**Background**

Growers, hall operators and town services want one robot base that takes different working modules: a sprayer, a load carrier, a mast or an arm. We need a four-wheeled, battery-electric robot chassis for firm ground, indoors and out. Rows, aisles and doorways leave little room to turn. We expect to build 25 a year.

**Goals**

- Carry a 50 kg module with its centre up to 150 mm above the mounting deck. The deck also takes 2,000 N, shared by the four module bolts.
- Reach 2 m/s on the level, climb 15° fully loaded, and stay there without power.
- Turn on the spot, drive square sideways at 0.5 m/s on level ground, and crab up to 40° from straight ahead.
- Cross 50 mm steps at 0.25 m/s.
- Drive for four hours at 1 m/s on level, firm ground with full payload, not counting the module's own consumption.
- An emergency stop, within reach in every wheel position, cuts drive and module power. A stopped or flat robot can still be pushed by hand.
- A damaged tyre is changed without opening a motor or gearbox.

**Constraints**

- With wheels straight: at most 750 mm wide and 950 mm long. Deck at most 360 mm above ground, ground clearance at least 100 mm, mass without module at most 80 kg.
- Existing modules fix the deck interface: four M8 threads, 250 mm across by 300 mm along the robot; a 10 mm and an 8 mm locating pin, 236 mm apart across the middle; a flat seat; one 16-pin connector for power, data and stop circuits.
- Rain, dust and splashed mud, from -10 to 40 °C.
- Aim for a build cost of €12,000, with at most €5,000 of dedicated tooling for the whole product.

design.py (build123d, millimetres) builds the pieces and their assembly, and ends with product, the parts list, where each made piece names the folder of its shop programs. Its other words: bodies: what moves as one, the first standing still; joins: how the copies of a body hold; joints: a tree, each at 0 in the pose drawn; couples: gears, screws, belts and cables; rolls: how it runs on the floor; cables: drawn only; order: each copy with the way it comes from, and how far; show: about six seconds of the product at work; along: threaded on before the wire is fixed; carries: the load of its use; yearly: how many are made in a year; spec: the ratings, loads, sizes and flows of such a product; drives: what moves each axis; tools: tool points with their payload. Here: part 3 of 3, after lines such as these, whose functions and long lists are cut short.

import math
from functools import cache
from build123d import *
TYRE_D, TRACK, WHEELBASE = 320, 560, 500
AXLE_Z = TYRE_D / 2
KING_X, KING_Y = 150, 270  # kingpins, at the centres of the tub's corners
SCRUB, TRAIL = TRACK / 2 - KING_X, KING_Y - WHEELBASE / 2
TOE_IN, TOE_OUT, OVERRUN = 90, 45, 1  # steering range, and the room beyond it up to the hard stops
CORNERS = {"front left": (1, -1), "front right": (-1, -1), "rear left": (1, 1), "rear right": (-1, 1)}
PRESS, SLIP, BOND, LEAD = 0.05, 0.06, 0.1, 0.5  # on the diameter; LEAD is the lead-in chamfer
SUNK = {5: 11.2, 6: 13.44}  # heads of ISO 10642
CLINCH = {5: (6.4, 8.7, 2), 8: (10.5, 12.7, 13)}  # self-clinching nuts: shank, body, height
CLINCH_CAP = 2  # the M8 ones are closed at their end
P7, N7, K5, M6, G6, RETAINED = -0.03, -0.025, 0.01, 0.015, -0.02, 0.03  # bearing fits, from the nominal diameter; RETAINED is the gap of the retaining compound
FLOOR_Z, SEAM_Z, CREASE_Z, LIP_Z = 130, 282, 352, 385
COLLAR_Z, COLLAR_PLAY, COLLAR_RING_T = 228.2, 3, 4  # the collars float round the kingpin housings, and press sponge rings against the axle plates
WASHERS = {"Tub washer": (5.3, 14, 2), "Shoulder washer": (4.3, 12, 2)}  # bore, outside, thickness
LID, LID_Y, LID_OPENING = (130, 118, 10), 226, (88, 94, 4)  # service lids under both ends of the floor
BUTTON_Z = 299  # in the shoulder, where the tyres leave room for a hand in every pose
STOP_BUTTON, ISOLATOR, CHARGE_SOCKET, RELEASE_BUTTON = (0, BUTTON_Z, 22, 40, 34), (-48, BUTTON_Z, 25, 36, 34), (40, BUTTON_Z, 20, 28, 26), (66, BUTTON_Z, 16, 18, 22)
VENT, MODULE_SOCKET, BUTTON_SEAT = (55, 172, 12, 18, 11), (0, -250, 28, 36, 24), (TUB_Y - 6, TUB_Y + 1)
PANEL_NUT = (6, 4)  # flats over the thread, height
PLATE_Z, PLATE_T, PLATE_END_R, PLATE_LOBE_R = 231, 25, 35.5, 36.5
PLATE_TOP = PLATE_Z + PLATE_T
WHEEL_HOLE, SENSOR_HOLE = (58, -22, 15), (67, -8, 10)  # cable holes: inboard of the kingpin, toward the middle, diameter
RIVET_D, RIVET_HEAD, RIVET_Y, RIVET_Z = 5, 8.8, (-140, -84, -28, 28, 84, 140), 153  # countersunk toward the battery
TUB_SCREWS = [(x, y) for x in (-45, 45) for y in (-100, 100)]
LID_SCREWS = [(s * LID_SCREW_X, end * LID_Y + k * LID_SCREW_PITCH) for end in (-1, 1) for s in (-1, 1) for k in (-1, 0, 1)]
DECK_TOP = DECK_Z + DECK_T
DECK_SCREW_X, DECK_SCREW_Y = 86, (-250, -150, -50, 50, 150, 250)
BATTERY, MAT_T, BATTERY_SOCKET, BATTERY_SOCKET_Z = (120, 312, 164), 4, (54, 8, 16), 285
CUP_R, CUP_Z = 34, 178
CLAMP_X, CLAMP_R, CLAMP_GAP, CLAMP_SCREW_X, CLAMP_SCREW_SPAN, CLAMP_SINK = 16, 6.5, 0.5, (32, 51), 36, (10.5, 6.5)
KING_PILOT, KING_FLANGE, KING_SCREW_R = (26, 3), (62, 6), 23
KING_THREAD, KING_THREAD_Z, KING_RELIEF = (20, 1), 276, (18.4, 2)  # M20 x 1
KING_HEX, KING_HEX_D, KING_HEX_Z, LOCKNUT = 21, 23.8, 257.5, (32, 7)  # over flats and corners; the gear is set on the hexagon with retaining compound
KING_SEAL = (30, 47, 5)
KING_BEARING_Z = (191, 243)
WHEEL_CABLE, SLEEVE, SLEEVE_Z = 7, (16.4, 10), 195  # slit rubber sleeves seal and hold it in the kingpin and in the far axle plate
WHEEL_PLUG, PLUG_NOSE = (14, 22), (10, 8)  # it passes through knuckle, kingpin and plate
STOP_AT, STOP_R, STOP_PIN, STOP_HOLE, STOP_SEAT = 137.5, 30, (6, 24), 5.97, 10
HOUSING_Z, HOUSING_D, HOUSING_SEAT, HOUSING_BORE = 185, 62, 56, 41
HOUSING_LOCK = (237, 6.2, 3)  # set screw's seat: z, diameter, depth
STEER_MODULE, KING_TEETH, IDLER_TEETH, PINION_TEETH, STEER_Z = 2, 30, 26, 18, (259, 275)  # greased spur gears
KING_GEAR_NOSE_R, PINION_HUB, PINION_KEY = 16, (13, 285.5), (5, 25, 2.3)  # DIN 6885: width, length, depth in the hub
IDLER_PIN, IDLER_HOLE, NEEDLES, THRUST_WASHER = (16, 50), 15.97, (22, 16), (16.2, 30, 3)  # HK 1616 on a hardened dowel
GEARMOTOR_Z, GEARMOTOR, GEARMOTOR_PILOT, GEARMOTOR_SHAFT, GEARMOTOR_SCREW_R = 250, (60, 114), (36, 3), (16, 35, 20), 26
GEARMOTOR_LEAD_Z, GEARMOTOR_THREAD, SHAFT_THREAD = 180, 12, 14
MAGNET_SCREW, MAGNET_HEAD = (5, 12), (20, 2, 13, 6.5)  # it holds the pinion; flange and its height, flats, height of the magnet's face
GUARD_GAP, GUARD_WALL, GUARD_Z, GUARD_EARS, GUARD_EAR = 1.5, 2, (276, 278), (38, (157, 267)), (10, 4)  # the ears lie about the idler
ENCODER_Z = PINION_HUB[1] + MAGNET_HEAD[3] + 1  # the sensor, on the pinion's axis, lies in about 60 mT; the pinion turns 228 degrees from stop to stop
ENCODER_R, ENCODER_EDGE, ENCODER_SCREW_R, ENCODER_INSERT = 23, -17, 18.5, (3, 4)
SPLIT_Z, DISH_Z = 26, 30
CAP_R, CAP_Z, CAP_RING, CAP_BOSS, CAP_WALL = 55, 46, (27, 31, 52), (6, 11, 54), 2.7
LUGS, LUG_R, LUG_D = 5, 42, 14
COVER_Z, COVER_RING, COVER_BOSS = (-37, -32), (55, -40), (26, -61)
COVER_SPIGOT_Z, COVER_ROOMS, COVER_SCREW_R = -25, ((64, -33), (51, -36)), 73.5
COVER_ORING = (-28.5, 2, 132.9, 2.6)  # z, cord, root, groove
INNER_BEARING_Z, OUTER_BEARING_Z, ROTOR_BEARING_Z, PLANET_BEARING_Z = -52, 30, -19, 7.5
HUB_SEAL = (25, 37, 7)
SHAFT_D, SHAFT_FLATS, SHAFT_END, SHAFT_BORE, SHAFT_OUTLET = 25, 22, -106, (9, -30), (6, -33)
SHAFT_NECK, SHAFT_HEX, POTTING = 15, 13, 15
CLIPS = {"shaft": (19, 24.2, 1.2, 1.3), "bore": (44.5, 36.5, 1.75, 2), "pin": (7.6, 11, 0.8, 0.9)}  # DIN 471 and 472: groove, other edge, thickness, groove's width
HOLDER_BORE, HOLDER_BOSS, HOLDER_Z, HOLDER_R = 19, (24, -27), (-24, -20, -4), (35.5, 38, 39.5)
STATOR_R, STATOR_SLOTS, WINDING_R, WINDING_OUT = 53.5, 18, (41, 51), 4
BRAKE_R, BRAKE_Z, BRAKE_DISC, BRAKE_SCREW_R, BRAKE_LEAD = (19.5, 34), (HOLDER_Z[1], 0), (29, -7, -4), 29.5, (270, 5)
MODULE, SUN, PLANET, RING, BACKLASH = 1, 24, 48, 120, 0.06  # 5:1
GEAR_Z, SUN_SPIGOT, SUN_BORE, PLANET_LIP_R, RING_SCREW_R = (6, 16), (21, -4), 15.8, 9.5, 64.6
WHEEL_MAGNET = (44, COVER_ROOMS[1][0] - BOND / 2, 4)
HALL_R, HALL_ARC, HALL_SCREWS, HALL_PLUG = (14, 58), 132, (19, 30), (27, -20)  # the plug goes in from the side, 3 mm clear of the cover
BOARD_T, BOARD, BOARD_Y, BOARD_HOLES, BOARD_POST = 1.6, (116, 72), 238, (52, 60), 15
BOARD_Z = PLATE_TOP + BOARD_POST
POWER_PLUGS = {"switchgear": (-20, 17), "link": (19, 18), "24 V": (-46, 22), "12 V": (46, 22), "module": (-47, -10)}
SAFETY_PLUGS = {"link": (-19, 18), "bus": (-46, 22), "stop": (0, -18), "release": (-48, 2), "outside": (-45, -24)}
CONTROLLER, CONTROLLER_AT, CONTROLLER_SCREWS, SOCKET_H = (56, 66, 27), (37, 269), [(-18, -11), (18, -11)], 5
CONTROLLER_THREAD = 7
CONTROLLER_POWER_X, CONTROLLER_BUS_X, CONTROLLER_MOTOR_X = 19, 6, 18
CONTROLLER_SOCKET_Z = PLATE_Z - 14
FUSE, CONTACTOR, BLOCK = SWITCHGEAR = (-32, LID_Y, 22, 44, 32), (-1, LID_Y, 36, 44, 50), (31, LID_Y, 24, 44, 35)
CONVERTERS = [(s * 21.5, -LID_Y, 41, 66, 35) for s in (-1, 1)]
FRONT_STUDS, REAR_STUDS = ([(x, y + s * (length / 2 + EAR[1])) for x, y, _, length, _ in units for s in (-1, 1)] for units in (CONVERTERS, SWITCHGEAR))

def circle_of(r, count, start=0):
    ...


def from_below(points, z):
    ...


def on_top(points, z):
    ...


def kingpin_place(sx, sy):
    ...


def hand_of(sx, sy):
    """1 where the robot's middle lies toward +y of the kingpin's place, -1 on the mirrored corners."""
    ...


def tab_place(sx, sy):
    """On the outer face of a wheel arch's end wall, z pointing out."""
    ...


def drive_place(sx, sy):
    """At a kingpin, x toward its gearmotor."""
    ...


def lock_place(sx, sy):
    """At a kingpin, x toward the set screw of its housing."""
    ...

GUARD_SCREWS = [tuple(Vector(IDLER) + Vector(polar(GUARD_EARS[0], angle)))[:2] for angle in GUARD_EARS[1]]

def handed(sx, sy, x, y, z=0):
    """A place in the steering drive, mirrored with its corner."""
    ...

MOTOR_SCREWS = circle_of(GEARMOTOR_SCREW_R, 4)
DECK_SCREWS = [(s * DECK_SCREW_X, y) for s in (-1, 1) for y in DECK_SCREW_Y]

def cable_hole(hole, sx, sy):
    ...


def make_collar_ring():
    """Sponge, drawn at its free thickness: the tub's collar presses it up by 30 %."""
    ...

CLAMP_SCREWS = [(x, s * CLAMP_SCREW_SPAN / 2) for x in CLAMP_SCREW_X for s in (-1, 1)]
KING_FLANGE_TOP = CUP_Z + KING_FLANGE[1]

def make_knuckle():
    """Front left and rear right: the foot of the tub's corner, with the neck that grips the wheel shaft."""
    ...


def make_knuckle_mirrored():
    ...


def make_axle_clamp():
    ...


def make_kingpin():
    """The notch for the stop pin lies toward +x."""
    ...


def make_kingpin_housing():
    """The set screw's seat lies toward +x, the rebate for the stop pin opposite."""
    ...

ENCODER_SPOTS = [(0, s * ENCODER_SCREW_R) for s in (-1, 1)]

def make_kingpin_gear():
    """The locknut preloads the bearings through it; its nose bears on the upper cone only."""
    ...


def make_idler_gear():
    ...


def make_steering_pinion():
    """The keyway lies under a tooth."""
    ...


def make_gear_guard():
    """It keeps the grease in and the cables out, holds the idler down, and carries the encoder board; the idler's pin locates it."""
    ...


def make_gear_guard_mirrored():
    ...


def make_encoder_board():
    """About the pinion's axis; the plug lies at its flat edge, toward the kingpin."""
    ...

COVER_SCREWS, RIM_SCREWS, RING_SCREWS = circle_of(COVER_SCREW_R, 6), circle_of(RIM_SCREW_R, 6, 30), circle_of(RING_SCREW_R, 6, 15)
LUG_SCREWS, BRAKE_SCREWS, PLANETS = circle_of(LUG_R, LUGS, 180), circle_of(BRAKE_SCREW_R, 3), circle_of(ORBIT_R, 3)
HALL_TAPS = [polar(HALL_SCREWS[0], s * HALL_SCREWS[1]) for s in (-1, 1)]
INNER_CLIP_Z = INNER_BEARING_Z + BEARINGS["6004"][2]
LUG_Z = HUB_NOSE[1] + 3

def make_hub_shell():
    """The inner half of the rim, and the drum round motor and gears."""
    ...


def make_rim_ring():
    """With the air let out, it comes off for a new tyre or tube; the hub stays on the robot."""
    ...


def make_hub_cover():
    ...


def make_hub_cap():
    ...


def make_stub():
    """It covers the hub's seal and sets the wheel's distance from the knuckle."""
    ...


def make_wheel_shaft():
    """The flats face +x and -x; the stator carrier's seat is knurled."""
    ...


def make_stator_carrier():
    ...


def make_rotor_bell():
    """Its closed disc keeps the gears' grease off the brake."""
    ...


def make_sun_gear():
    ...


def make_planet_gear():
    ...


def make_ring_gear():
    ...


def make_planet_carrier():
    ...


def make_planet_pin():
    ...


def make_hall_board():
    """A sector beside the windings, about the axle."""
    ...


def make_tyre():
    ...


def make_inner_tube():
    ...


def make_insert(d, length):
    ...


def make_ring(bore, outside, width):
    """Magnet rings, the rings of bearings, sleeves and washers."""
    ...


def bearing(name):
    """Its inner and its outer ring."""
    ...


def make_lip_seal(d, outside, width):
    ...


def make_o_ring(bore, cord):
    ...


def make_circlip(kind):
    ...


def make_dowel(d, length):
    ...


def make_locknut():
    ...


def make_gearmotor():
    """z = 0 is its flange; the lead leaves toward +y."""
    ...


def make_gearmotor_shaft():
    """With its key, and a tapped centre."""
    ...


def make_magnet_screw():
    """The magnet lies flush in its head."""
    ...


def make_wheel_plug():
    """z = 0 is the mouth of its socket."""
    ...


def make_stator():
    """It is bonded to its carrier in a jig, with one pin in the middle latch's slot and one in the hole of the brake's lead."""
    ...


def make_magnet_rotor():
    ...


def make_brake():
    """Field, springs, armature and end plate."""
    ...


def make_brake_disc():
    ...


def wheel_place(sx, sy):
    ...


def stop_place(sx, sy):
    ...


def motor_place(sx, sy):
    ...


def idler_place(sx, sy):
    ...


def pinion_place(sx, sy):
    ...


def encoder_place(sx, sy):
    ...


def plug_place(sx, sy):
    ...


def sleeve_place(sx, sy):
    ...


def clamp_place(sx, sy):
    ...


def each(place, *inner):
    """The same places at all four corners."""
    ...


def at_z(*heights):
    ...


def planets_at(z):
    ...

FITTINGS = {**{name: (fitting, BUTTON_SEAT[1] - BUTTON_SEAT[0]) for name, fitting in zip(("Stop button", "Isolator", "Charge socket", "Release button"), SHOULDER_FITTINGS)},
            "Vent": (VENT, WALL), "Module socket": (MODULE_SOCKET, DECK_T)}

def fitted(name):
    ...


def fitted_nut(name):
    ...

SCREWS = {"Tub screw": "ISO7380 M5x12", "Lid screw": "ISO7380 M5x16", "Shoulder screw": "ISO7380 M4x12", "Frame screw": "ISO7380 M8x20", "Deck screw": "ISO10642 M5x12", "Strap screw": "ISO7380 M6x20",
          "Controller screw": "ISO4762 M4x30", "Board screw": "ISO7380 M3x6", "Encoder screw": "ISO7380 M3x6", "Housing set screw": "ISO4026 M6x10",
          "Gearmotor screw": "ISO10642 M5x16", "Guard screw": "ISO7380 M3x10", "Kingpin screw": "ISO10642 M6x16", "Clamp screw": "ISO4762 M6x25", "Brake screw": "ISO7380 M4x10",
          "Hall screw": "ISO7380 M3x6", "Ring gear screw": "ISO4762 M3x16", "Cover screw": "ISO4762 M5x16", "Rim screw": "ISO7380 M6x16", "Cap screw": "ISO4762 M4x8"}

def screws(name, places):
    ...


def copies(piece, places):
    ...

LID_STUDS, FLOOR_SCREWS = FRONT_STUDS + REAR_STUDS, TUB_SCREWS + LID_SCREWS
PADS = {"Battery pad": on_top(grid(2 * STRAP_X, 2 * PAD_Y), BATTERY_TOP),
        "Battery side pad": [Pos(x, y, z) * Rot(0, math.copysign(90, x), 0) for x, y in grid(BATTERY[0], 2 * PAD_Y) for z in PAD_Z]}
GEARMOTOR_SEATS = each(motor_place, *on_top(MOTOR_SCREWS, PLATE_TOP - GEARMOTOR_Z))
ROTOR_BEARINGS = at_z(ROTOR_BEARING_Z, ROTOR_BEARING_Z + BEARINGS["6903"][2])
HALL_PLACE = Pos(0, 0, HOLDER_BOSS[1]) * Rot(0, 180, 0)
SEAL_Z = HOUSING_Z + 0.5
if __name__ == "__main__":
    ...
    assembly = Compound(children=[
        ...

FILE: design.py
        fitted("Charge socket"),  # Charge socket-1
        fitted_nut("Charge socket"),  # Charge socket nut-1
        fitted("Release button"),  # Release button-1
        fitted_nut("Release button"),  # Release button nut-1
        fitted("Vent"),  # Vent-1
        fitted_nut("Vent"),  # Vent nut-1
        fitted("Module socket"),  # Module socket-1
        fitted_nut("Module socket"),  # Module socket nut-1
        *copies(make_kingpin_housing(), each(lock_place)),  # Kingpin housing
        *screws("Housing set screw", each(lock_place, Pos(HOUSING_SEAT / 2 - HOUSING_LOCK[2] + 10, 0, HOUSING_LOCK[0]) * Rot(0, 90, 0))),  # Housing set screw
        *copies(make_collar_ring(), each(kingpin_place, *at_z(PLATE_Z - COLLAR_RING_T))),  # Collar ring
        *copies(make_lip_seal(*KING_SEAL), each(kingpin_place, *at_z(SEAL_Z))),  # Kingpin seal
        *copies(bearing("32005")[0], each(kingpin_place, *at_z(*KING_BEARING_Z))),  # Kingpin bearing cone
        *copies(bearing("32005")[1], each(kingpin_place, *at_z(*KING_BEARING_Z))),  # Kingpin bearing cup
        *copies(make_gearmotor(), each(motor_place)),  # Steering gearmotor
        *copies(make_gearmotor_shaft(), each(pinion_place, *at_z(GEARMOTOR_Z))),  # Steering gearmotor shaft
        *screws("Gearmotor screw", GEARMOTOR_SEATS),  # Gearmotor screw
        *copies(make_steering_pinion(), each(pinion_place)),  # Steering pinion
        *copies(make_magnet_screw(), each(pinion_place, *at_z(PINION_HUB[1]))),  # Steering magnet
        *copies(make_dowel(*IDLER_PIN), each(idler_place, *at_z(PLATE_Z))),  # Idler pin
        *copies(make_ring(*THRUST_WASHER), each(idler_place, *at_z(PLATE_TOP))),  # Thrust washer
        *copies(make_idler_gear(), each(idler_place)),  # Idler gear
        *copies(make_ring(IDLER_PIN[0] + SLIP / 2, *NEEDLES), each(idler_place, *at_z(STEER_Z[0]))),  # Idler bearing
        *copies(make_gear_guard(), [drive_place(*c) for c in CORNERS.values() if hand_of(*c) > 0]),  # Gear guard
        *copies(make_gear_guard_mirrored(), [drive_place(*c) for c in CORNERS.values() if hand_of(*c) < 0]),  # Gear guard mirrored

        *screws("Guard screw", [handed(*c, *p, PLATE_TOP + GUARD_EAR[1]) for c in CORNERS.values() for p in GUARD_SCREWS]),  # Guard screw
        *copies(make_insert(*ENCODER_INSERT), each(encoder_place, *on_top(ENCODER_SPOTS, 0))),  # Encoder insert
        *copies(make_encoder_board(), each(encoder_place)),  # Encoder board
        *screws("Encoder screw", each(encoder_place, *on_top(ENCODER_SPOTS, BOARD_T))),  # Encoder screw
        *copies(make_knuckle(), [kingpin_place(*c) for c in CORNERS.values() if hand_of(*c) > 0]),  # Knuckle
        *copies(make_knuckle_mirrored(), [kingpin_place(*c) for c in CORNERS.values() if hand_of(*c) < 0]),  # Knuckle mirrored
        *copies(make_dowel(*STOP_PIN), each(stop_place, Pos(STOP_R, 0, CUP_Z - STOP_SEAT))),  # Stop pin
        *copies(make_kingpin(), each(stop_place)),  # Kingpin
        *screws("Kingpin screw", each(stop_place, *on_top(circle_of(KING_SCREW_R, 4, 45), KING_FLANGE_TOP))),  # Kingpin screw
        *copies(make_kingpin_gear(), each(stop_place)),  # Kingpin gear
        *copies(make_locknut(), each(kingpin_place, *at_z(STEER_Z[1]))),  # Locknut
        *copies(make_ring(WHEEL_CABLE, *SLEEVE), each(kingpin_place, *at_z(SLEEVE_Z))),  # Kingpin sleeve
        *copies(make_ring(WHEEL_CABLE, *SLEEVE), each(sleeve_place)),  # Plate sleeve
        *copies(make_wheel_plug(), each(plug_place)),  # Wheel plug
        *copies(make_axle_clamp(), each(clamp_place)),  # Axle clamp
        *screws("Clamp screw", each(clamp_place, *from_below(CLAMP_SCREWS, FLOOR_Z + CLAMP_SINK[1]))),  # Clamp screw
        *copies(make_wheel_shaft(), each(wheel_place)),  # Wheel shaft
        *copies(make_ring(WHEEL_CABLE, SHAFT_BORE[0] - RETAINED, POTTING), each(wheel_place, *at_z(SHAFT_END + 1))),  # Cable potting
        *copies(make_stub(), each(wheel_place)),  # Stub
        *copies(bearing("6004")[0], each(wheel_place, *at_z(INNER_BEARING_Z))),  # Main bearing inner ring
        *copies(bearing("6004")[1], each(wheel_place, *at_z(INNER_BEARING_Z))),  # Main bearing outer ring
        *copies(make_circlip("shaft"), each(wheel_place, *at_z(INNER_CLIP_Z))),  # Shaft circlip
        *copies(make_circlip("bore"), each(wheel_place, *at_z(INNER_CLIP_Z))),  # Cover circlip
        *copies(make_stator_carrier(), each(wheel_place)),  # Stator carrier
        *copies(make_stator(), each(wheel_place, Rot(0, 0, 180 / STATOR_SLOTS))),  # Stator
        *copies(make_brake(), each(wheel_place)),  # Brake
        *copies(make_brake_disc(), each(wheel_place)),  # Brake disc
        *screws("Brake screw", each(wheel_place, *from_below(BRAKE_SCREWS, HOLDER_Z[0]))),  # Brake screw
        *copies(make_hall_board(), each(wheel_place, HALL_PLACE)),  # Hall board
        *screws("Hall screw", each(wheel_place, *[HALL_PLACE * at for at in on_top(HALL_TAPS, BOARD_T)])),  # Hall screw
        *copies(make_rotor_bell(), each(wheel_place)),  # Rotor bell
        *copies(make_magnet_rotor(), each(wheel_place)),  # Magnet rotor
        *copies(bearing("6903")[0], each(wheel_place, *ROTOR_BEARINGS)),  # Rotor bearing inner ring
        *copies(bearing("6903")[1], each(wheel_place, *ROTOR_BEARINGS)),  # Rotor bearing outer ring
        *copies(make_sun_gear(), each(wheel_place)),  # Sun gear
        *copies(make_planet_carrier(), each(wheel_place)),  # Planet carrier
        *copies(make_planet_pin(), each(wheel_place, *planets_at(0))),  # Planet pin
        *copies(make_planet_gear(), each(wheel_place, *planets_at(0))),  # Planet gear
        *copies(bearing("608")[0], each(wheel_place, *planets_at(PLANET_BEARING_Z))),  # Planet bearing inner ring
        *copies(bearing("608")[1], each(wheel_place, *planets_at(PLANET_BEARING_Z))),  # Planet bearing outer ring
        *copies(make_circlip("pin"), each(wheel_place, *planets_at(PLANET_BEARING_Z - CLIPS["pin"][2]))),  # Planet circlip
        *copies(make_ring_gear(), each(wheel_place)),  # Ring gear
        *screws("Ring gear screw", each(wheel_place, *from_below(RING_SCREWS, GEAR_Z[0]))),  # Ring gear screw
        *copies(make_hub_shell(), each(wheel_place)),  # Hub shell
        *copies(bearing("6201")[0], each(wheel_place, *at_z(OUTER_BEARING_Z))),  # End bearing inner ring
        *copies(bearing("6201")[1], each(wheel_place, *at_z(OUTER_BEARING_Z))),  # End bearing outer ring
        *copies(make_hub_cover(), each(wheel_place)),  # Hub cover
        *copies(make_lip_seal(*HUB_SEAL), each(wheel_place, *at_z(COVER_BOSS[1]))),  # Hub seal
        *copies(make_o_ring(COVER_ORING[2], COVER_ORING[1]), each(wheel_place, *at_z(COVER_ORING[0]))),  # Cover O-ring
        *copies(make_ring(2 * WHEEL_MAGNET[0], 2 * WHEEL_MAGNET[1], WHEEL_MAGNET[2]), each(wheel_place, *at_z(COVER_ROOMS[1][1]))),  # Wheel magnet
        *screws("Cover screw", each(wheel_place, *from_below(COVER_SCREWS, COVER_Z[0]))),  # Cover screw
        *copies(make_tyre(), each(wheel_place)),  # Tyre
        *copies(make_inner_tube(), each(wheel_place)),  # Inner tube
        *copies(make_rim_ring(), each(wheel_place)),  # Rim ring
        *screws("Rim screw", each(wheel_place, *on_top(RIM_SCREWS, DISH_Z))),  # Rim screw
        *copies(make_hub_cap(), each(wheel_place)),  # Hub cap
        *screws("Cap screw", each(wheel_place, *on_top(LUG_SCREWS, LUG_Z))),  # Cap screw
    ])

# ---------------------------------------------------------------- Product

PAINT, WHEEL_PAINT = "#3c3c3b paint", "#2c2c2c paint"
ALUMINIUM, STRONG_ALUMINIUM, SHEET_ALUMINIUM = "aluminium 6061-T6", "aluminium 7075-T6", "aluminium 5052-H32"
SHAFT_STEEL, GEAR_STEEL = "alloy steel 42CrMo4", "case-hardening steel 16MnCr5"
MADE = {
    **dict.fromkeys(["Tub front", "Tub rear", "Shoulder front", "Shoulder rear", "Lip left", "Lip right"], ("PA12", PAINT)),
    "Hub cap": ("PA12", WHEEL_PAINT), **dict.fromkeys(["Gear guard", "Gear guard mirrored"], ("PA12", "grey plastic")),
    **dict.fromkeys(["Deck", "Lid front", "Lid rear"], (SHEET_ALUMINIUM, "#333333 paint")), "Battery mat": ("rubber EPDM", "black rubber"),
    **dict.fromkeys(["Deck gasket", *PADS, "Collar ring"], ("foam", "black rubber")), **dict.fromkeys(["Locating bush", "Slotted bush"], ("stainless steel 303", "stainless steel")),
    **dict.fromkeys(["Floor tray", "Side member", "Battery strap"], (SHEET_ALUMINIUM, "aluminium")),
    **dict.fromkeys(["Axle plate", "Kingpin housing", "Stator carrier"], (ALUMINIUM, "aluminium")),
    **dict.fromkeys(["Hub shell", "Hub cover", "Rim ring", "Stub"], (ALUMINIUM, WHEEL_PAINT)),
    **dict.fromkeys(["Knuckle", "Knuckle mirrored", "Axle clamp"], (STRONG_ALUMINIUM, PAINT)), "Rotor bell": (STRONG_ALUMINIUM, "aluminium"),
    **dict.fromkeys(["Kingpin", "Wheel shaft"], (SHAFT_STEEL, "zinc steel")),
    **dict.fromkeys(["Ring gear", "Planet carrier", "Planet pin"], (SHAFT_STEEL, "steel")),
    **dict.fromkeys(["Sun gear", "Planet gear", "Kingpin gear", "Idler gear", "Steering pinion"], (GEAR_STEEL, "steel")),
    **dict.fromkeys(["Hall board", "Encoder board", "Power board", "Safety board"], ("FR4", "green plastic")),
}


def thread(male, d, pitch, start, end):
    return {"male": male, "d": d, "pitch": pitch, "from": list(start), "to": list(end)}


def bought(name, finish, material, grams, *threads, **more):
    return {"bought": name, "finish": finish, "material": material, "grams": grams, **({"threads": list(threads)} if threads else {}), **more}


def panel_fitting(name, sold_as, finish, grams):
    d, depth = FITTINGS[name][0][2], FITTINGS[name][1] + PANEL_NUT[1] + 2
    return {name: bought(sold_as, finish, "PA6-GF30", grams, thread(True, d, 1.5, (0, 0, 0), (0, 0, -depth))),
            f"{name} nut": bought(f"panel nut M{d} x 1.5", "black plastic", "PA6-GF30", 4, thread(False, d, 1.5, (0, 0, 0), (0, 0, PANEL_NUT[1])))}


def standoff(height):
    return bought(f"hexagon standoff M3 x {height}, male and female", "brass", "brass", height / 5, thread(True, 3, 0.5, (0, 0, 0), (0, 0, -6)), thread(False, 3, 0.5, (0, 0, height), (0, 0, height - 7)))


HUB_MOTOR_NAME = "frameless brushless outer-rotor motor 48 V 250 W, 3.2 N m, 630 rpm, 120 x 25, 18 slots, three of them opened for Hall latches, 20 poles"
GEARMOTOR_NAME = "brushless geared motor 48 V 100 W, 0.32 N m, 100:1, frame 60, with spring-applied brake 24 V 6 W, 0.6 N m, and tapered roller output bearings"
BRAKE_NAME = "spring-applied brake 24 V 8 W, 4 N m, 68 x 19"
pieces = {
    **{name: {"folder": name.lower().replace(" ", "_"), "material": material, "finish": finish} for name, (material, finish) in MADE.items()},
    **{name: {"bought": size} for name, size in SCREWS.items()},
    **{name: {"bought": SCREWS[name], "finish": "blackened steel"} for name in ("Rim screw", "Cap screw", "Cover screw", "Shoulder screw", "Tub screw", "Lid screw", "Clamp screw")},
    **{f"{name} bearing {ring} ring": {"bought": f"BEARING {size}"} for name, size in (("Main", "6004"), ("End", "6201"), ("Rotor", "6903"), ("Planet", "608")) for ring in ("inner", "outer")},
    "Shoulder insert": {"bought": "INSERT M4x8"}, "Tray nut": {"bought": "CLINCH M5"}, "Flange nut": {"bought": "CLINCH M5"},
    "Rivet": {**bought("solid countersunk rivet 5 x 14, 90 degree head, set through a grip of 8", "zinc steel", "steel", 2.3), "set": True},
    "Unit stud": {"bought": "STUD M4x12"}, "Unit nut": {"bought": "ISO10511 M4"}, "Bush nut": {"bought": "ISO4035 M16x1.5"}, "Encoder insert": {"bought": "INSERT M3x4"},
    "Deck screw": bought("countersunk sealing screw M5 x 12 with an O-ring under its head", "blackened steel", "steel", 2, thread(True, 5, 0.8, (0, 0, 2.5 - SUNK[5] / 2), (0, 0, -12))),
    "Stop pin": bought("hardened dowel pin 6 x 24, ISO 8734", "steel", "hardened steel", 5), "Idler pin": bought("hardened dowel pin 16 x 50, ISO 8734", "steel", "hardened steel", 78),
    "Idler bearing": bought("drawn cup needle bearing HK 1616", "steel", "steel", 16), "Thrust washer": bought("thrust washer 16 x 30 x 3, oiled sintered bronze", "brass", "sintered bronze", 10),
    "Module nut": bought("closed self-clinching nut M8", "blackened steel", "steel", 8, thread(False, 8, 1.25, (0, 0, CLINCH[8][2] - CLINCH_CAP), (0, 0, -0.9))),
    **{name: bought("bonded sealing washer {} x {} x {}, EPDM on steel".format(*WASHERS[name]), "blackened steel", "steel", 1) for name in ("Tub washer", "Shoulder washer")},
    **{name: bought("slit sealing sleeve for a 7 mm cable in a 15 mm bore, EPDM", "black rubber", "rubber EPDM", 1) for name in ("Kingpin sleeve", "Plate sleeve")},
    **{name: bought("self-adhesive sponge strip 3 x 3, EPDM", "black rubber", "foam", grams) for name, grams in (("Seam strip", 3), ("Lid strip", 1))},
    "Wheel plug": bought("keyed hybrid motor plug 14 mm, three 20 A and ten signal contacts", "black plastic", "PA6-GF30", 8), "Hatch plug": bought("closed grommet for a 63 mm hole in a 3 mm panel, EPDM", "black rubber", "rubber EPDM", 12),
    "Cable potting": bought("polyurethane potting resin", "black plastic", "polyurethane", 0.5),
    "Cover O-ring": bought("O-ring 130 x 2 NBR", "black rubber", "rubber NBR", 2),
    "Kingpin seal": bought("radial shaft seal 30 x 47 x 5 NBR", "black rubber", "rubber NBR", 9), "Hub seal": bought("radial shaft seal 25 x 37 x 7 NBR", "black rubber", "rubber NBR", 7),
    "Kingpin bearing cone": bought("tapered roller bearing 32005 X", "steel", "steel", 65), "Kingpin bearing cup": bought("tapered roller bearing 32005 X", "steel", "steel", 50),
    "Locknut": bought("locknut M20 x 1 with face holes and locking insert", "blackened steel", "steel", 25, thread(False, *KING_THREAD, (0, 0, 0), (0, 0, LOCKNUT[1]))),
    "Shaft circlip": bought("retaining clip DIN 471 20 x 1.2", "blackened steel", "spring steel", 1.3, flexible=True),
    "Cover circlip": bought("retaining clip DIN 472 42 x 1.75", "blackened steel", "spring steel", 5.4, flexible=True),
    "Planet circlip": bought("retaining clip DIN 471 8 x 0.8", "blackened steel", "spring steel", 0.2, flexible=True),
    "Steering gearmotor": bought(GEARMOTOR_NAME, "black paint", "steel", 1500, *[thread(False, 5, 0.8, (x, y, 0), (x, y, -GEARMOTOR_THREAD)) for x, y in MOTOR_SCREWS]),
    "Steering gearmotor shaft": bought(GEARMOTOR_NAME, "steel", "steel", 110, thread(False, 5, 0.8, (0, 0, GEARMOTOR_SHAFT[1]), (0, 0, GEARMOTOR_SHAFT[1] - SHAFT_THREAD))),
    "Steering magnet": bought("encoder magnet screw M5 x 12, stainless, with a neodymium magnet 8 x 2.5 magnetised across in its flanged head", "stainless steel", "stainless steel 316", 12,
                              thread(True, 5, 0.8, (0, 0, 0), (0, 0, -MAGNET_SCREW[1]))),
    "Wheel magnet": bought("multipole ring magnet 102 x 88 x 4, 24 poles on its face, bonded neodymium", "dark grey plastic", "neodymium", 50),
    "Stator": bought(HUB_MOTOR_NAME, "copper", "electrical steel", 620),
    "Magnet rotor": bought(HUB_MOTOR_NAME, "steel", "steel", 320),
    "Brake": bought(BRAKE_NAME, "zinc steel", "steel", 300, *[thread(False, 4, 0.7, (x, y, BRAKE_Z[0]), (x, y, BRAKE_Z[0] + 8)) for x, y in BRAKE_SCREWS]),
    "Brake disc": bought(BRAKE_NAME, "dark grey plastic", "steel", 15),
    "Tyre": bought("pneumatic tyre 105/75-6.5, block tread", "#1f1f1f rubber", "rubber NR", 1600), "Inner tube": bought("inner tube 105/75-6.5 with angled valve", "black rubber", "rubber", 230),
    "Battery": bought("LiFePO4 battery 51.2 V 24 Ah with management board, protection, thermistor, 80 A fuse, fused charge port and carrying handle", "blue plastic", "ABS", 10500),
    "Main fuse": bought("two-way fuse holder with fuses 58 V, 60 A and 10 A", "black plastic", "PA6-GF30", 60), "Contactor": bought("contactor 100 A, coil 48 V 2 W", "black plastic", "PA6-GF30", 180),
    "Distribution block": bought("two-pole distribution block with three fuses 58 V, 30 A, 30 A and 15 A", "grey plastic", "PA6-GF30", 110),
    "Converter 24 V": bought("DC converter 48 V to 24 V 120 W", "aluminium", "aluminium", 210), "Converter 12 V": bought("DC converter 48 V to 12 V 60 W", "aluminium", "aluminium", 190),
    "Motor controller": bought("two-channel brushless motor controller 72 V 2 x 20 A, CAN, with two brake outputs, a brake release input and safe torque off", "black plastic", "aluminium", 170,
                               *[thread(False, 4, 0.7, (x, y, 0), (x, y, -CONTROLLER_THREAD)) for x, y in CONTROLLER_SCREWS]),
    "Board post": standoff(BOARD_POST),
    **panel_fitting("Stop button", "sealed latching emergency stop button, 22 mm, two break contacts", "red plastic", 45),
    **panel_fitting("Isolator", "sealed battery isolator switch 100 A", "black plastic", 110),
    **panel_fitting("Charge socket", "sealed charge socket 10 A, with two more pins and a cap", "black plastic", 25),
    **panel_fitting("Release button", "sealed recessed push button, 16 mm, 5 A, one make and one break contact", "black plastic", 15),
    **panel_fitting("Vent", "membrane vent M12", "black plastic", 3),
    **panel_fitting("Module socket", "sealed module socket, 16 pins, 10 A, with a bridging cap", "black plastic", 35),
}

UP, DOWN = [0, 0, 1], [0, 0, -1]


def names(piece, count, first=1):
    return [f"{piece}-{k}" for k in range(first, first + count)]


def put(what, way=None, travel=0):
    return {"put": [what] if isinstance(what, str) else what, **({"from": list(way), "travel": travel} if way else {})}


def group(name, *steps):
    return {"group": name, "steps": list(steps)}


def xyz(place, *point):
    return [round(v, 3) for v in (place * Pos(*point)).position]


def heading(place, *way):
    return [round(v, 4) for v in (place * Pos(*way)).position - place.position]


def run(body, d, *points, radius=0):
    """The way of a cable through these corners, each bent to three diameters or to the radius given."""
    points, r = [Vector(*p) for p in points], radius or 3 * d + 0.2
    ways = [(b - a).normalized() for a, b in zip(points, points[1:])]
    stops = [(points[0], ways[0])]
    for corner, a, b in zip(points[1:], ways, ways[1:]):
        half = math.radians(a.get_angle(b)) / 2
        stops += [(corner - a * r * math.tan(half), a), (corner + (b - a).normalized() * r * (1 / math.cos(half) - 1), (a + b).normalized()), (corner + b * r * math.tan(half), b)]
    stops.append((points[-1], ways[-1]))
    return [[body, [round(v, 2) for v in p], [round(v, 3) for v in way]] for k, (p, way) in enumerate(stops) if k == 0 or (p - stops[k - 1][0]).length > 1.5]


def cable(d, *points, body="chassis", finish="black rubber"):
    return {"d": d, "finish": finish, "through": run(body, d, *points)}


bodies, joints, couples, drives, joins, cables = {"chassis": []}, [], [], [], [], []
units, steering, wheels = [], [], []  # steps of the order: built aside, into the tub, and under it
for n, (corner, (sx, sy)) in enumerate(CORNERS.items()):
    one = lambda piece: f"{piece}-{n + 1}"
    some = lambda piece, count: names(piece, count, n * count + 1)
    wheel, king, motor, hand = wheel_place(sx, sy), kingpin_place(sx, sy), motor_place(sx, sy), hand_of(sx, sy)
    out, inward, plate = [sx, 0, 0], [-sx, 0, 0], f"Axle plate-{1 + (sy > 0)}"
    knuckle, guard = (f"{piece}{'' if hand > 0 else ' mirrored'}-{1 + (sy > 0)}" for piece in ("Knuckle", "Gear guard"))
    cones, cups = some("Kingpin bearing cone", 2), some("Kingpin bearing cup", 2)
    rotor_inner, rotor_outer = some("Rotor bearing inner ring", 2), some("Rotor bearing outer ring", 2)
    planets = list(zip(*(some(piece, 3) for piece in ("Planet gear", "Planet bearing outer ring", "Planet bearing inner ring", "Planet pin", "Planet circlip"))))

    bodies[f"{corner} knuckle"] = [knuckle, *cones, *rotor_inner, *some("Kingpin screw", 4), *some("Clamp screw", 4), *some("Brake screw", 3), *some("Hall screw", 2), *[c for p in planets for c in p[2:]],
                                   *map(one, ["Stop pin", "Kingpin", "Kingpin gear", "Locknut", "Kingpin sleeve", "Axle clamp", "Wheel shaft", "Cable potting", "Stub",
                                              "Main bearing inner ring", "End bearing inner ring", "Shaft circlip", "Stator carrier", "Stator", "Brake", "Hall board", "Planet carrier"])]
    bodies[f"{corner} wheel"] = [*map(one, ["Hub shell", "Hub cover", "Rim ring", "Hub cap", "Tyre", "Inner tube", "Ring gear", "Main bearing outer ring", "End bearing outer ring", "Cover circlip",
                                            "Hub seal", "Cover O-ring", "Wheel magnet"]), *some("Ring gear screw", 6), *some("Cover screw", 6), *some("Rim screw", 6), *some("Cap screw", LUGS)]
    bodies[f"{corner} rotor"] = [*map(one, ["Rotor bell", "Magnet rotor", "Sun gear", "Brake disc"]), *rotor_outer]
    bodies[f"{corner} idler"] = [*map(one, ["Idler gear", "Idler bearing"])]
    bodies[f"{corner} pinion"] = [*map(one, ["Steering gearmotor shaft", "Steering pinion", "Steering magnet"])]

    hinge = lambda name, on, at, axis, **more: joints.append({"name": f"{corner} {name}", "type": "hinge", "on": on, "moves": f"{corner} {'knuckle' if name == 'steering' else name}", "at": at, "axis": axis, **more})
    hinge("steering", "chassis", xyz(king, 0, 0, KING_BEARING_Z[0]), UP, range=sorted([-hand * TOE_IN, hand * TOE_OUT]))
    hinge("idler", "chassis", xyz(idler_place(sx, sy), 0, 0, sum(STEER_Z) / 2), UP)
    hinge("pinion", "chassis", xyz(motor, 0, 0, 0), UP)
    hinge("wheel", f"{corner} knuckle", xyz(wheel, 0, 0, 0), [1, 0, 0])
    hinge("rotor", f"{corner} knuckle", xyz(wheel, 0, 0, 0), [1, 0, 0])
    couples += [{"follows": f"{corner} idler", "drive": f"{corner} steering", "ratio": -KING_TEETH / IDLER_TEETH, "between": [one("Idler gear"), one("Kingpin gear")]},
                {"follows": f"{corner} pinion", "drive": f"{corner} idler", "ratio": -IDLER_TEETH / PINION_TEETH, "between": [one("Steering pinion"), one("Idler gear")]}]
    for k, (planet, (x, y)) in enumerate(zip(planets, PLANETS), 1):
        bodies[f"{corner} planet {k}"] = list(planet[:2])
        hinge(f"planet {k}", f"{corner} knuckle", xyz(wheel, x, y, sum(GEAR_Z) / 2), [1, 0, 0])
        couples.append({"follows": f"{corner} planet {k}", "drive": f"{corner} wheel", "ratio": RING / PLANET, "between": [planet[0], one("Ring gear")]})
    couples.append({"follows": f"{corner} rotor", "drive": f"{corner} planet 1", "ratio": -PLANET / SUN, "between": [one("Sun gear"), planets[0][0]]})
    # Steering: 0.32 N m at 3000 rpm through 167:1, with 15 % lost; its brake holds 100 N m.
    drives += [{"joint": f"{corner} steering", "by": [one("Steering gearmotor"), one("Steering gearmotor shaft")], "rated": 45, "peak": 90, "speed": 105, "brake": True},
               {"joint": f"{corner} wheel", "by": [one("Stator"), one("Magnet rotor")], "rated": 15, "peak": 35, "speed": 756, "brake": True}]

    pressed = [(one("Kingpin housing"), plate), (one("Kingpin seal"), one("Kingpin housing")), *[(c, one("Kingpin housing")) for c in cups], (cones[0], one("Kingpin")), (one("Stop pin"), knuckle),
               *[(c, one("Wheel shaft")) for c in (one("Stub"), one("Stator carrier"), *rotor_inner)], (one("Sun gear"), one("Rotor bell")), *[(p[3], one("Planet carrier")) for p in planets],
               (one("Main bearing outer ring"), one("Hub cover")), (one("Hub seal"), one("Hub cover")), (one("End bearing outer ring"), one("Hub shell")),
               (one("Kingpin sleeve"), one("Kingpin")), (one("Plate sleeve"), plate), (one("Idler pin"), plate), (one("Idler bearing"), one("Idler gear")),
               (one("Wheel plug"), f"Motor controller-{(2, 1, 3, 4)[n]}"),  # it also latches
               *[(c, guard) for c in some("Encoder insert", 2)],  # melted in
               (one("Hatch plug"), "Tub front-1" if sy < 0 else "Tub rear-1"),  # its inner lip also springs out behind the floor
               (one("End bearing inner ring"), one("Wheel shaft")),  # a push fit: it floats on the shaft, and its balls keep it in place
               (one("Tyre"), one("Hub shell")),  # it is the air that presses the beads against the flanges
               (one("Shoulder insert"), "Shoulder front-1" if sy < 0 else "Lip left-1" if sx > 0 else "Lip right-1")]  # melted in
    bonded = [*[(one(a), one(b)) for a, b in (("Stator", "Stator carrier"), ("Magnet rotor", "Rotor bell"), ("Wheel magnet", "Hub cover"), ("Kingpin gear", "Kingpin"), ("Cable potting", "Wheel shaft"))],
              (one("Collar ring"), plate), *[(c, one("Rotor bell")) for c in rotor_outer], *[(p[1], p[0]) for p in planets]]
    joins += [[*pair, "press"] for pair in pressed] + [[*pair, "glue"] for pair in bonded]

    units += [
        group(f"{corner} cover", put(one("Hub cover")), put([one("Main bearing outer ring"), one("Main bearing inner ring")], out, 30), put(one("Cover circlip"), out, 20),
              put(one("Hub seal"), inward, 10), put(one("Cover O-ring"), out, 10), put(one("Wheel magnet"), out, 15)),
        group(f"{corner} stator", put(one("Stator carrier")), put(one("Stator"), out, 25), put([one("Brake"), one("Brake disc")], out, 25), put(some("Brake screw", 3), inward, 15),
              put(one("Hall board"), inward, 10), put(some("Hall screw", 2), inward, 10)),
        group(f"{corner} rotor", put(one("Rotor bell")), put(one("Sun gear"), out, 15), put(one("Magnet rotor"), inward, 25)),
        *[group(f"{corner} planet {k}", put(p[0]), put([p[1], p[2]], out, 12), put(p[3], out, 15), put(p[4], inward, 6)) for k, p in enumerate(planets, 1)],
        group(f"{corner} gears", put(one("Planet carrier")), *[put(f"@{corner} planet {k}", inward, 12) for k in (1, 2, 3)]),
        group(f"{corner} drum", put(one("Hub shell")), put([one("End bearing outer ring"), one("End bearing inner ring")], inward, 95), put(one("Ring gear"), inward, 70), put(some("Ring gear screw", 6), inward, 75)),
        group(f"{corner} tyre", put(one("Tyre")), {"put": [one("Inner tube")], "in_place": "opened"}),  # tucked in empty and pumped up on the closed rim
        group(f"{corner} wheel", put(one("Wheel shaft")), put(f"@{corner} cover", out, 110), put(one("Shaft circlip"), out, 85), put(one("Stub"), inward, 70), put(f"@{corner} stator", out, 75),
              {"put": [one("Cable potting")], "in_place": "poured"}, *[put(list(rings), out, 65) for rings in zip(rotor_outer, rotor_inner)],
              put(f"@{corner} rotor", out, 70), put(f"@{corner} gears", out, 40), put(f"@{corner} drum", out, 95), put(some("Cover screw", 6), inward, 30), put(f"@{corner} tyre", out, 105),
              put(one("Rim ring"), out, 35), put(some("Rim screw", 6), out, 45), put(one("Hub cap"), out, 30), put(some("Cap screw", LUGS), out, 25)),
        group(f"{corner} housing", put(one("Kingpin housing")), put([cups[0], cones[0]], DOWN, 25), put([cups[1], cones[1]], UP, 20), put(one("Kingpin seal"), DOWN, 10)),
        group(f"{corner} idler", put(one("Idler gear")), put(one("Idler bearing"), UP, 20)),
        group(f"{corner} knuckle", put(knuckle), put(one("Stop pin"), UP, 40), put(one("Kingpin"), UP, 35), put(some("Kingpin screw", 4), UP, 120)),
        group(f"{corner} guard", put(guard), put(some("Encoder insert", 2), UP, 10), put(one("Encoder board"), UP, 10), put(some("Encoder screw", 2), UP, 10)),
    ]
    steering += [put(f"@{corner} knuckle", DOWN, 165), put(one("Kingpin gear"), UP, 70), put(one("Locknut"), UP, 50),
                 {"put": [f"@{corner} guard"], "path": [[0, 0, ENCODER_Z - PLATE_TOP - 0.5], [sx * 40, 0, 0], [0, 0, 40]]}, put(some("Guard screw", 2), UP, 70)]
    wheels += [put(f"@{corner} wheel", out, 60), put(one("Axle clamp"), DOWN, 30), put(some("Clamp screw", 4), DOWN, 40), put(one("Kingpin sleeve"), UP, 100), put(one("Plate sleeve"), UP, 70),
               {"put": [one("Wheel plug")], "path": [[0, 0, -15], [-sx * 30, -sy * 25, 0], [0, 0, -70]]}]  # threaded with its cable, and pushed home through the lid's opening

    socket = lambda x: (sx * (CONTROLLER_AT[0] + x), sy * CONTROLLER_AT[1])
    socket_z, sensor, on_knuckle = PLATE_Z - CONTROLLER[2] - SOCKET_H, cable_hole(SENSOR_HOLE, sx, sy), f"{corner} knuckle"
    # The wheel's cable lies loose along the wing to the other end's controller: its 680 mm take the steering as a twist of 135 degrees a metre at most.
    down, plug, lane = cable_hole(WHEEL_HOLE, sx, -sy), xyz(plug_place(sx, -sy), 0, 0, -WHEEL_PLUG[1]), sx * (90 if sy < 0 else 78)
    in_hub = lambda *points: [xyz(wheel, *p) for p in points]
    outlet, fan = SHAFT_OUTLET[1], SHAFT_OUTLET[1] - 11
    cables += [
        {"d": WHEEL_CABLE, "finish": "orange rubber", "through":
            run(on_knuckle, WHEEL_CABLE, xyz(wheel, 0, 0, fan), xyz(king, 0, hand * TRAIL, AXLE_Z), xyz(king, 0, 0, AXLE_Z + 22), xyz(king, 0, 0, KING_BEARING_Z[0] + 15))
            + run("chassis", WHEEL_CABLE, xyz(king, 0, 0, 260), xyz(king, 0, 0, 311), (lane, sy * 140, 309), (lane, 0, 305), (lane, -sy * 120, 301), (lane, -sy * 220, 301), radius=45)[:-1]
            + run("chassis", WHEEL_CABLE, (lane, -sy * 200, 301), (lane, -sy * 230, 301), (*down, 301), (*down, plug[2] - 24), (*plug[:2], plug[2] - 24), plug)},
        cable(3, *in_hub((0, -1.5, fan), (0, -1.5, outlet), (0, 27, outlet), (0, 46, HOLDER_Z[0] - 1)), body=on_knuckle, finish="yellow plastic"),
        cable(1.8, *in_hub((1.2, 1, fan), (1.2, 1, outlet), (1.2, -BRAKE_SCREW_R, outlet), (0, -BRAKE_SCREW_R, BRAKE_Z[0])), body=on_knuckle, finish="red plastic"),
        cable(2, *in_hub((-1.2, 1, fan), (-1.2, 1, outlet), (-1.2, HALL_PLUG[1], HOLDER_BOSS[1] - BOARD_T - 2), (4 - HALL_PLUG[0], HALL_PLUG[1], HOLDER_BOSS[1] - BOARD_T - 2)), body=on_knuckle, finish="grey plastic"),
        cable(5, *[xyz(motor, 0, GEARMOTOR[0] / 2 + y, GEARMOTOR_LEAD_Z - GEARMOTOR_Z) for y in (0, 20)], (*socket(-CONTROLLER_MOTOR_X), GEARMOTOR_LEAD_Z), (*socket(-CONTROLLER_MOTOR_X), socket_z)),
        cable(4, *[xyz(encoder_place(sx, sy), ENCODER_EDGE + x, 0, BOARD_T + 2) for x in (1, -22)], (*sensor, 286), (*sensor, CONTROLLER_SOCKET_Z),
              (socket(CONTROLLER[0] / 2 + SOCKET_H)[0], sensor[1], CONTROLLER_SOCKET_Z), finish="grey plastic"),
    ]


def axle(end):
    """The steps that build an axle plate with all that hangs on it; end is 0 for the front."""
    steps = [put(f"Axle plate-{end + 1}")]
    for n, (corner, place) in list(enumerate(CORNERS.items()))[2 * end:2 * end + 2]:
        one = lambda piece: f"{piece}-{n + 1}"
        steps += [put(f"@{corner} housing", DOWN, 35), put(one("Housing set screw"), heading(lock_place(*place), 1, 0, 0), 15), put(one("Collar ring"), DOWN, 50), put(one("Idler pin"), UP, 30),
                  put([one("Steering gearmotor"), one("Steering gearmotor shaft")], DOWN, 110), put(names("Gearmotor screw", 4, 4 * n + 1), UP, 50),
                  put(one("Thrust washer"), UP, 35), put(f"@{corner} idler", UP, 35), put(one("Steering pinion"), UP, 35), put(one("Steering magnet"), UP, 20)]
    return [*steps, put(names("Motor controller", 2, 2 * end + 1), DOWN, 95), put(names("Controller screw", 4, 4 * end + 1), UP, 65), put(names("Board post", 4, 4 * end + 1), UP, 45)]


def panel(name, way):
    return [put(f"{name}-1", way, 45), put(f"{name} nut-1", [-v for v in way], 40)]


FORWARD, BACK, HALF = [0, -1, 0], [0, 1, 0], len(DECK_SCREW_Y)
LID_STUD_NAMES = {"front": names("Unit stud", len(FRONT_STUDS)), "rear": names("Unit stud", len(REAR_STUDS), len(FRONT_STUDS) + 1)}
order = [
    *units,
    group("front axle", *axle(0)), group("rear axle", *axle(1)),
    group("left side", put("Side member-1"), put(names("Flange nut", HALF, HALF + 1), DOWN, 10)), group("right side", put("Side member-2"), put(names("Flange nut", HALF), DOWN, 10)),
    group("frame", put("Floor tray-1"), put(names("Tray nut", len(FLOOR_SCREWS)), UP, 35), put("@left side", UP, 30), put("@right side", UP, 30),
          put(names("Rivet", len(RIVET_Y)), [-1, 0, 0], 40), put(names("Rivet", len(RIVET_Y), len(RIVET_Y) + 1), [1, 0, 0], 40),
          put("@front axle", FORWARD, 150), put("@rear axle", BACK, 150), put(names("Frame screw", 8), UP, 85)),
    *[group(f"{end} lid", put(f"Lid {end}-1"), put(LID_STUD_NAMES[end], DOWN, 15), put([f"{unit}-1" for unit in carried], UP, 20), put([c.replace("stud", "nut") for c in LID_STUD_NAMES[end]], UP, 60))
      for end, carried in (("front", ["Converter 24 V", "Converter 12 V"]), ("rear", ["Main fuse", "Contactor", "Distribution block"]))],
    group("tub", put("Tub rear-1"), *panel("Vent", BACK), put("Tub front-1", FORWARD, 30), put(names("Hatch plug", 4), DOWN, 10), put(names("Lid strip", 2), DOWN, 10)),
    group("shoulder", put("Shoulder rear-1"), *panel("Stop button", BACK), *panel("Isolator", BACK), *panel("Charge socket", BACK), *panel("Release button", BACK),
          put("Lip left-1", [-1, -0.4, 0.3], 30), put("Lip right-1", [1, -0.4, 0.3], 30), put("Shoulder front-1", FORWARD, 20),
          *[put(f"Shoulder insert-{n + 1}", heading(tab_place(*c), 0, 0, 1), 15) for n, c in enumerate(CORNERS.values())]),
    group("deck", put("Deck-1"), put(names("Module nut", 4), DOWN, 10), put(["Locating bush-1", "Slotted bush-1"], UP, 20), put(names("Bush nut", 2), DOWN, 20), *panel("Module socket", UP)),
    group("battery", put("Battery-1"), *[put(f"{pad}-{k}", heading(at, 0, 0, 1), 15) for pad, places in PADS.items() for k, at in enumerate(places, 1)]),
    put("@tub"), put("@frame", UP, 160), put(names("Tub washer", len(TUB_SCREWS)), DOWN, 10), put(names("Tub screw", len(TUB_SCREWS)), DOWN, 15), *steering, *wheels,
    put("Battery mat-1", UP, 190), put("@battery", UP, 190), put(names("Battery strap", 2), UP, 70), put(names("Strap screw", 4), UP, 80),
    put(["Power board-1", "Safety board-1"], UP, 55), put(names("Board screw", 8), UP, 60),
    put("@front lid", DOWN, 60), put("@rear lid", DOWN, 60), put(names("Tub washer", len(LID_SCREWS), len(TUB_SCREWS) + 1), DOWN, 10), put(names("Lid screw", len(LID_SCREWS)), DOWN, 20),
    put("Seam strip-1", UP, 50), put("@shoulder", UP, 65), *[put(f"Shoulder {p}-{n + 1}", heading(tab_place(*c), 0, 0, 1), 60) for n, c in enumerate(CORNERS.values()) for p in ("washer", "screw")],
    put("Deck gasket-1", UP, 70), put("@deck", UP, 90), put(names("Deck screw", len(DECK_SCREWS)), UP, 80),
]

joins += [["Tub front-1", "Tub rear-1", "glue"], *[[f"Lip {side}-1", f"Shoulder {end}-1", "glue"] for side in ("left", "right") for end in ("front", "rear")],
          *[["Seam strip-1", f"Tub {end}-1", "glue"] for end in ("front", "rear")], *[[c, "Battery-1", "glue"] for pad, places in PADS.items() for c in names(pad, len(places))],
          ["Lid strip-1", "Tub front-1", "glue"], ["Lid strip-2", "Tub rear-1", "glue"], *[[c, f"Lid {end}-1", "press"] for end, studs in LID_STUD_NAMES.items() for c in studs],
          *[[c, "Floor tray-1", "press"] for c in names("Tray nut", len(FLOOR_SCREWS))], *[[c, "Deck-1", "press"] for c in names("Module nut", 4)],
          *[[c, f"Side member-{2 - k // HALF}", "press"] for k, c in enumerate(names("Flange nut", len(DECK_SCREWS)))]]

# Supply rails
#   51.2 V, 60 A: battery (80 A fuse inside), isolator, 60 A fuse, contactor, distribution block (10 mm2), then through a 30 A fuse to the two controllers at each end (2 x 4 mm2).
#   51.2 V, 15 A, from the block's 15 A fuse behind the contactor (1.5 mm2): to the power board, for the module (10 A fuse); the bus is precharged by the same lead, through a PTC.
#   51.2 V, 10 A, from the 10 A fuse ahead of the contactor (1.5 mm2): to the power board, fused there for the converters (5 A) and for stop loop and precharge (2 A).
#   24 V, 5 A: converter, power board; through one pole of the module relay to the module (2 A fuse), and through a 3 A fuse, the stop relay, link and bus cable to the controllers' brake outputs (4 x 0.33 A and 4 x 0.25 A).
#   12 V, 5 A: converter, power board; through the module relay's other pole to the module (3 A fuse), and to the safety board (1 A fuse), which makes 3.3 V.   5 V, 0.1 A: from each controller to its Hall and encoder boards.
#   57.6 V, 10 A: charge socket to the battery's management board.   24 V, 3 A from outside: the socket's two other pins, to the safety board, for the brake release only.
# Loads, the same at each corner
#   Hub motor (7 A, 16 A peak), brake, Hall latches and wheel encoder: the outer channel of the controller at the other end of its side, by the orange hybrid cable through shaft, knuckle and kingpin.
#   Steering gearmotor (2.7 A, 5.5 A peak) and its brake: the inner channel of the corner's own controller, by its own cable.   Steering encoder: that controller's side socket, by the grey six-core cable.
# Control
#   The safety board carries the vehicle controller with its radio, which leads the eight axes by CAN, on orders from a handset or the module. There is no fan.
#   Stop button: one contact feeds the coils of contactor, precharge relay, brake relay and module relay, the other the controllers' safe torque off. Both loops then pass through the module socket,
#   whose cap bridges them: a stop cuts the drives and the module's 51.2 V, 24 V and 12 V and applies the brakes, and a stop button or bumper on the module does the same.
#   Release button: while it is held, it breaks safe torque off and feeds all eight brakes, from the converter or from outside, so that a stopped or flat robot can be pushed.
# The long runs lie outside the webs and are tied through their windows. The three cables over the battery unplug from the boards.
# The leads of the service lids are 80 mm longer than drawn, so that a lid swings down with its fuses, and the controllers' sockets are reached through its opening
FACE_Y, ROOF_Z, LEVEL, PLUG_Z = CONTROLLER_AT[1] - CONTROLLER[1] / 2 - SOCKET_H, 312, CONTROLLER_SOCKET_Z, BOARD_Z + BOARD_T
POWER_X, BUS_X = ([CONTROLLER_AT[0] + s * x for s in (-1, 1)] for x in (CONTROLLER_POWER_X, CONTROLLER_BUS_X))
END_Y, NEAR_Y, FAR_Y, LOW_Z, HIGH_Z = BATTERY[1] / 2 + BATTERY_SOCKET[1], LID_Y - FUSE[3] / 2, LID_Y + FUSE[3] / 2, FLOOR_Z + 18, FLOOR_Z + 28
SWITCH_Y, CHARGE_Y, RELEASE_Y, STOP_Y = (BUTTON_SEAT[1] - fitting[4] for fitting in (ISOLATOR, CHARGE_SOCKET, RELEASE_BUTTON, STOP_BUTTON))
BLOCK_TOP, CONTACTOR_TOP, CONVERTER_TOP = (FLOOR_Z + unit[4] for unit in (BLOCK, CONTACTOR, CONVERTERS[0]))
power = {name: (x, y - BOARD_Y) for name, (x, y) in POWER_PLUGS.items()}
safety = {name: (-x, BOARD_Y - y) for name, (x, y) in SAFETY_PLUGS.items()}
flat = lambda z, *points: [(x, y, z) for x, y in points]
cables += [
    cable(7, *flat(BATTERY_SOCKET_Z, (-8, END_Y), (-8, 195)), *flat(BUTTON_Z, (ISOLATOR[0] + 4, 245), (ISOLATOR[0] + 4, SWITCH_Y)), finish="red rubber"),
    cable(7, *flat(BUTTON_Z, (ISOLATOR[0] - 4, SWITCH_Y), (ISOLATOR[0] - 4, 238), (-22, 191)), (-22, 191, 215), (-26, 181, 185), *flat(LOW_Z, (-26, 181), (-26, NEAR_Y)), finish="red rubber"),
    cable(7, *flat(LOW_Z, (FUSE[0], FAR_Y), (FUSE[0], FAR_Y + 23), (12, FAR_Y + 23), (12, FAR_Y)), finish="red rubber"),
    cable(7, *flat(LOW_Z, (-8, NEAR_Y), (-8, NEAR_Y - 23), (37, NEAR_Y - 23), (37, NEAR_Y)), finish="red rubber"),
    cable(7, *flat(BATTERY_SOCKET_Z, (16, END_Y), (16, 186)), (16, 186, 215), (24, 181, 190), *flat(HIGH_Z, (24, 181), (24, NEAR_Y))),
    cable(4, *flat(BATTERY_SOCKET_Z, (4, END_Y), (4, 180)), *flat(BUTTON_Z, (4, 200), (4, 232), (CHARGE_SOCKET[0] - 3, 256), (CHARGE_SOCKET[0] - 3, CHARGE_Y))),
    cable(3, (safety["outside"][0], CHARGE_Y, BUTTON_Z), (*safety["outside"], BUTTON_Z), (*safety["outside"], PLUG_Z)),
    cable(7, (37, 219, BLOCK_TOP), (POWER_X[1], 203, LEVEL), (POWER_X[1], FACE_Y, LEVEL)),
    cable(7, (37, 208, BLOCK_TOP), *flat(LEVEL, (56, 188), (73, 166), (73, -166), (POWER_X[1], -190), (POWER_X[1], -FACE_Y))),
    *[cable(d, *flat(LEVEL, (x, s * FACE_Y), (x, s * (FACE_Y - deep)), (-x, s * (FACE_Y - deep)), (-x, s * FACE_Y))) for s in (-1, 1) for d, x, deep in ((5.5, POWER_X[0], 19), (4, BUS_X[0], 26))],
    cable(4, (*safety["bus"], PLUG_Z), (*safety["bus"], 303), (18, 195, 303), *flat(LEVEL, (18, 195), (BUS_X[1], 195), (BUS_X[1], FACE_Y)), finish="violet plastic"),
    cable(4, *flat(LEVEL, (-BUS_X[1], FACE_Y), (-BUS_X[1], 208), (-71, 168), (-71, -168), (-BUS_X[1], -208), (-BUS_X[1], -FACE_Y)), finish="violet plastic"),
    cable(6, (-17, power["switchgear"][1], PLUG_Z), *flat(ROOF_Z, (-17, power["switchgear"][1]), (-17, 172)), (-17, 172, 215), (0, 180, 168), (0, NEAR_Y, 168)),
    cable(4, (-24, power["switchgear"][1], PLUG_Z), *flat(ROOF_Z, (-24, power["switchgear"][1]), (-24, 172)), (-24, 172, 215), *flat(HIGH_Z - 2, (-38, 178), (-38, NEAR_Y)), finish="red rubber"),
    cable(5, (-4, 218, CONTACTOR_TOP), (-4, 218, 198), (27, 218, 198), (27, 218, BLOCK_TOP)),
    cable(6, (*power["link"], PLUG_Z), (*power["link"], ROOF_Z), (*safety["link"], ROOF_Z), (*safety["link"], PLUG_Z), finish="grey plastic"),
    *[cable(4, (*power[name], PLUG_Z), (*power[name], 297), (x, -196, 297), (x, -196, CONVERTER_TOP)) for name, x in (("24 V", -18), ("12 V", 18))],
    cable(6, *flat(306, (MODULE_SOCKET[2] / 2, MODULE_SOCKET[1]), (48, MODULE_SOCKET[1]), (48, -290), (power["module"][0], -290), power["module"]), (*power["module"], PLUG_Z)),
    cable(4, (0, STOP_Y, BUTTON_Z), (*safety["stop"], BUTTON_Z), (*safety["stop"], PLUG_Z), finish="yellow plastic"),
    cable(4, *flat(BUTTON_Z, (RELEASE_BUTTON[0], RELEASE_Y), (RELEASE_BUTTON[0], RELEASE_Y - 5), (56, 268), safety["release"]), (*safety["release"], PLUG_Z), finish="yellow plastic"),
]


def toe(angle):
    """Steering angles for this toe-in at all four corners."""
    return {f"{corner} steering": -hand_of(*c) * angle for corner, c in CORNERS.items()}


CURVE = {f"{corner} steering": -sy * TOE_OUT for corner, (_, sy) in CORNERS.items()}
SPIN = round(math.degrees(math.atan2(KING_Y, KING_X) - math.asin(TRAIL / math.hypot(KING_X, KING_Y))))  # all four axles point at the robot's middle
product = {
    "name": "Four-wheeled swerve robot chassis",
    "yearly": 25,
    "pieces": pieces,
    "bodies": bodies,
    "joins": joins,
    "joints": joints,
    "couples": couples,
    "drives": drives,
    "rolls": {"along": FORWARD, "wheels": [[f"{corner} wheel", f"Tyre-{n + 1}"] for n, corner in enumerate(CORNERS)]},
    # The payload's centre lies 150 mm over the deck at most. The vehicle controller allows 0.5 m/s and level ground when driving sideways, and 0.25 m/s over steps up to 50 mm;
    # beyond the spinning pose, where the tyres close on each other, it keeps the steering to 18 N m (140 N at the tyre), and to 15 degrees a second while they close.
    "tools": [{"on": "Deck-1", "at": [0, 0, DECK_TOP], "payload_kg": 50}],
    "carries": [{"on": ["Deck-1"], "newtons": 500}],
    "cables": cables,
    "order": order,
    "show": [
        {"move": {"roll": 600}, "seconds": 1.5},
        {"move": CURVE, "seconds": 0.7},
        {"move": toe(SPIN), "seconds": 1},
        {"move": toe(TOE_IN), "seconds": 2.2},
        {"move": toe(0), "seconds": 0.9},
        {"move": {"roll": 0}, "seconds": 1.5},
    ],
    "spec": {"grams": 62000, "size": [TRACK + 2 * CAP_BOSS[2], WHEELBASE + TYRE_D, LIP_Z], "volts": 51.2, "watts": 1400, "loads": [{"on": "Deck-1", "newtons": 4 * 500, "way": DOWN}]},
}
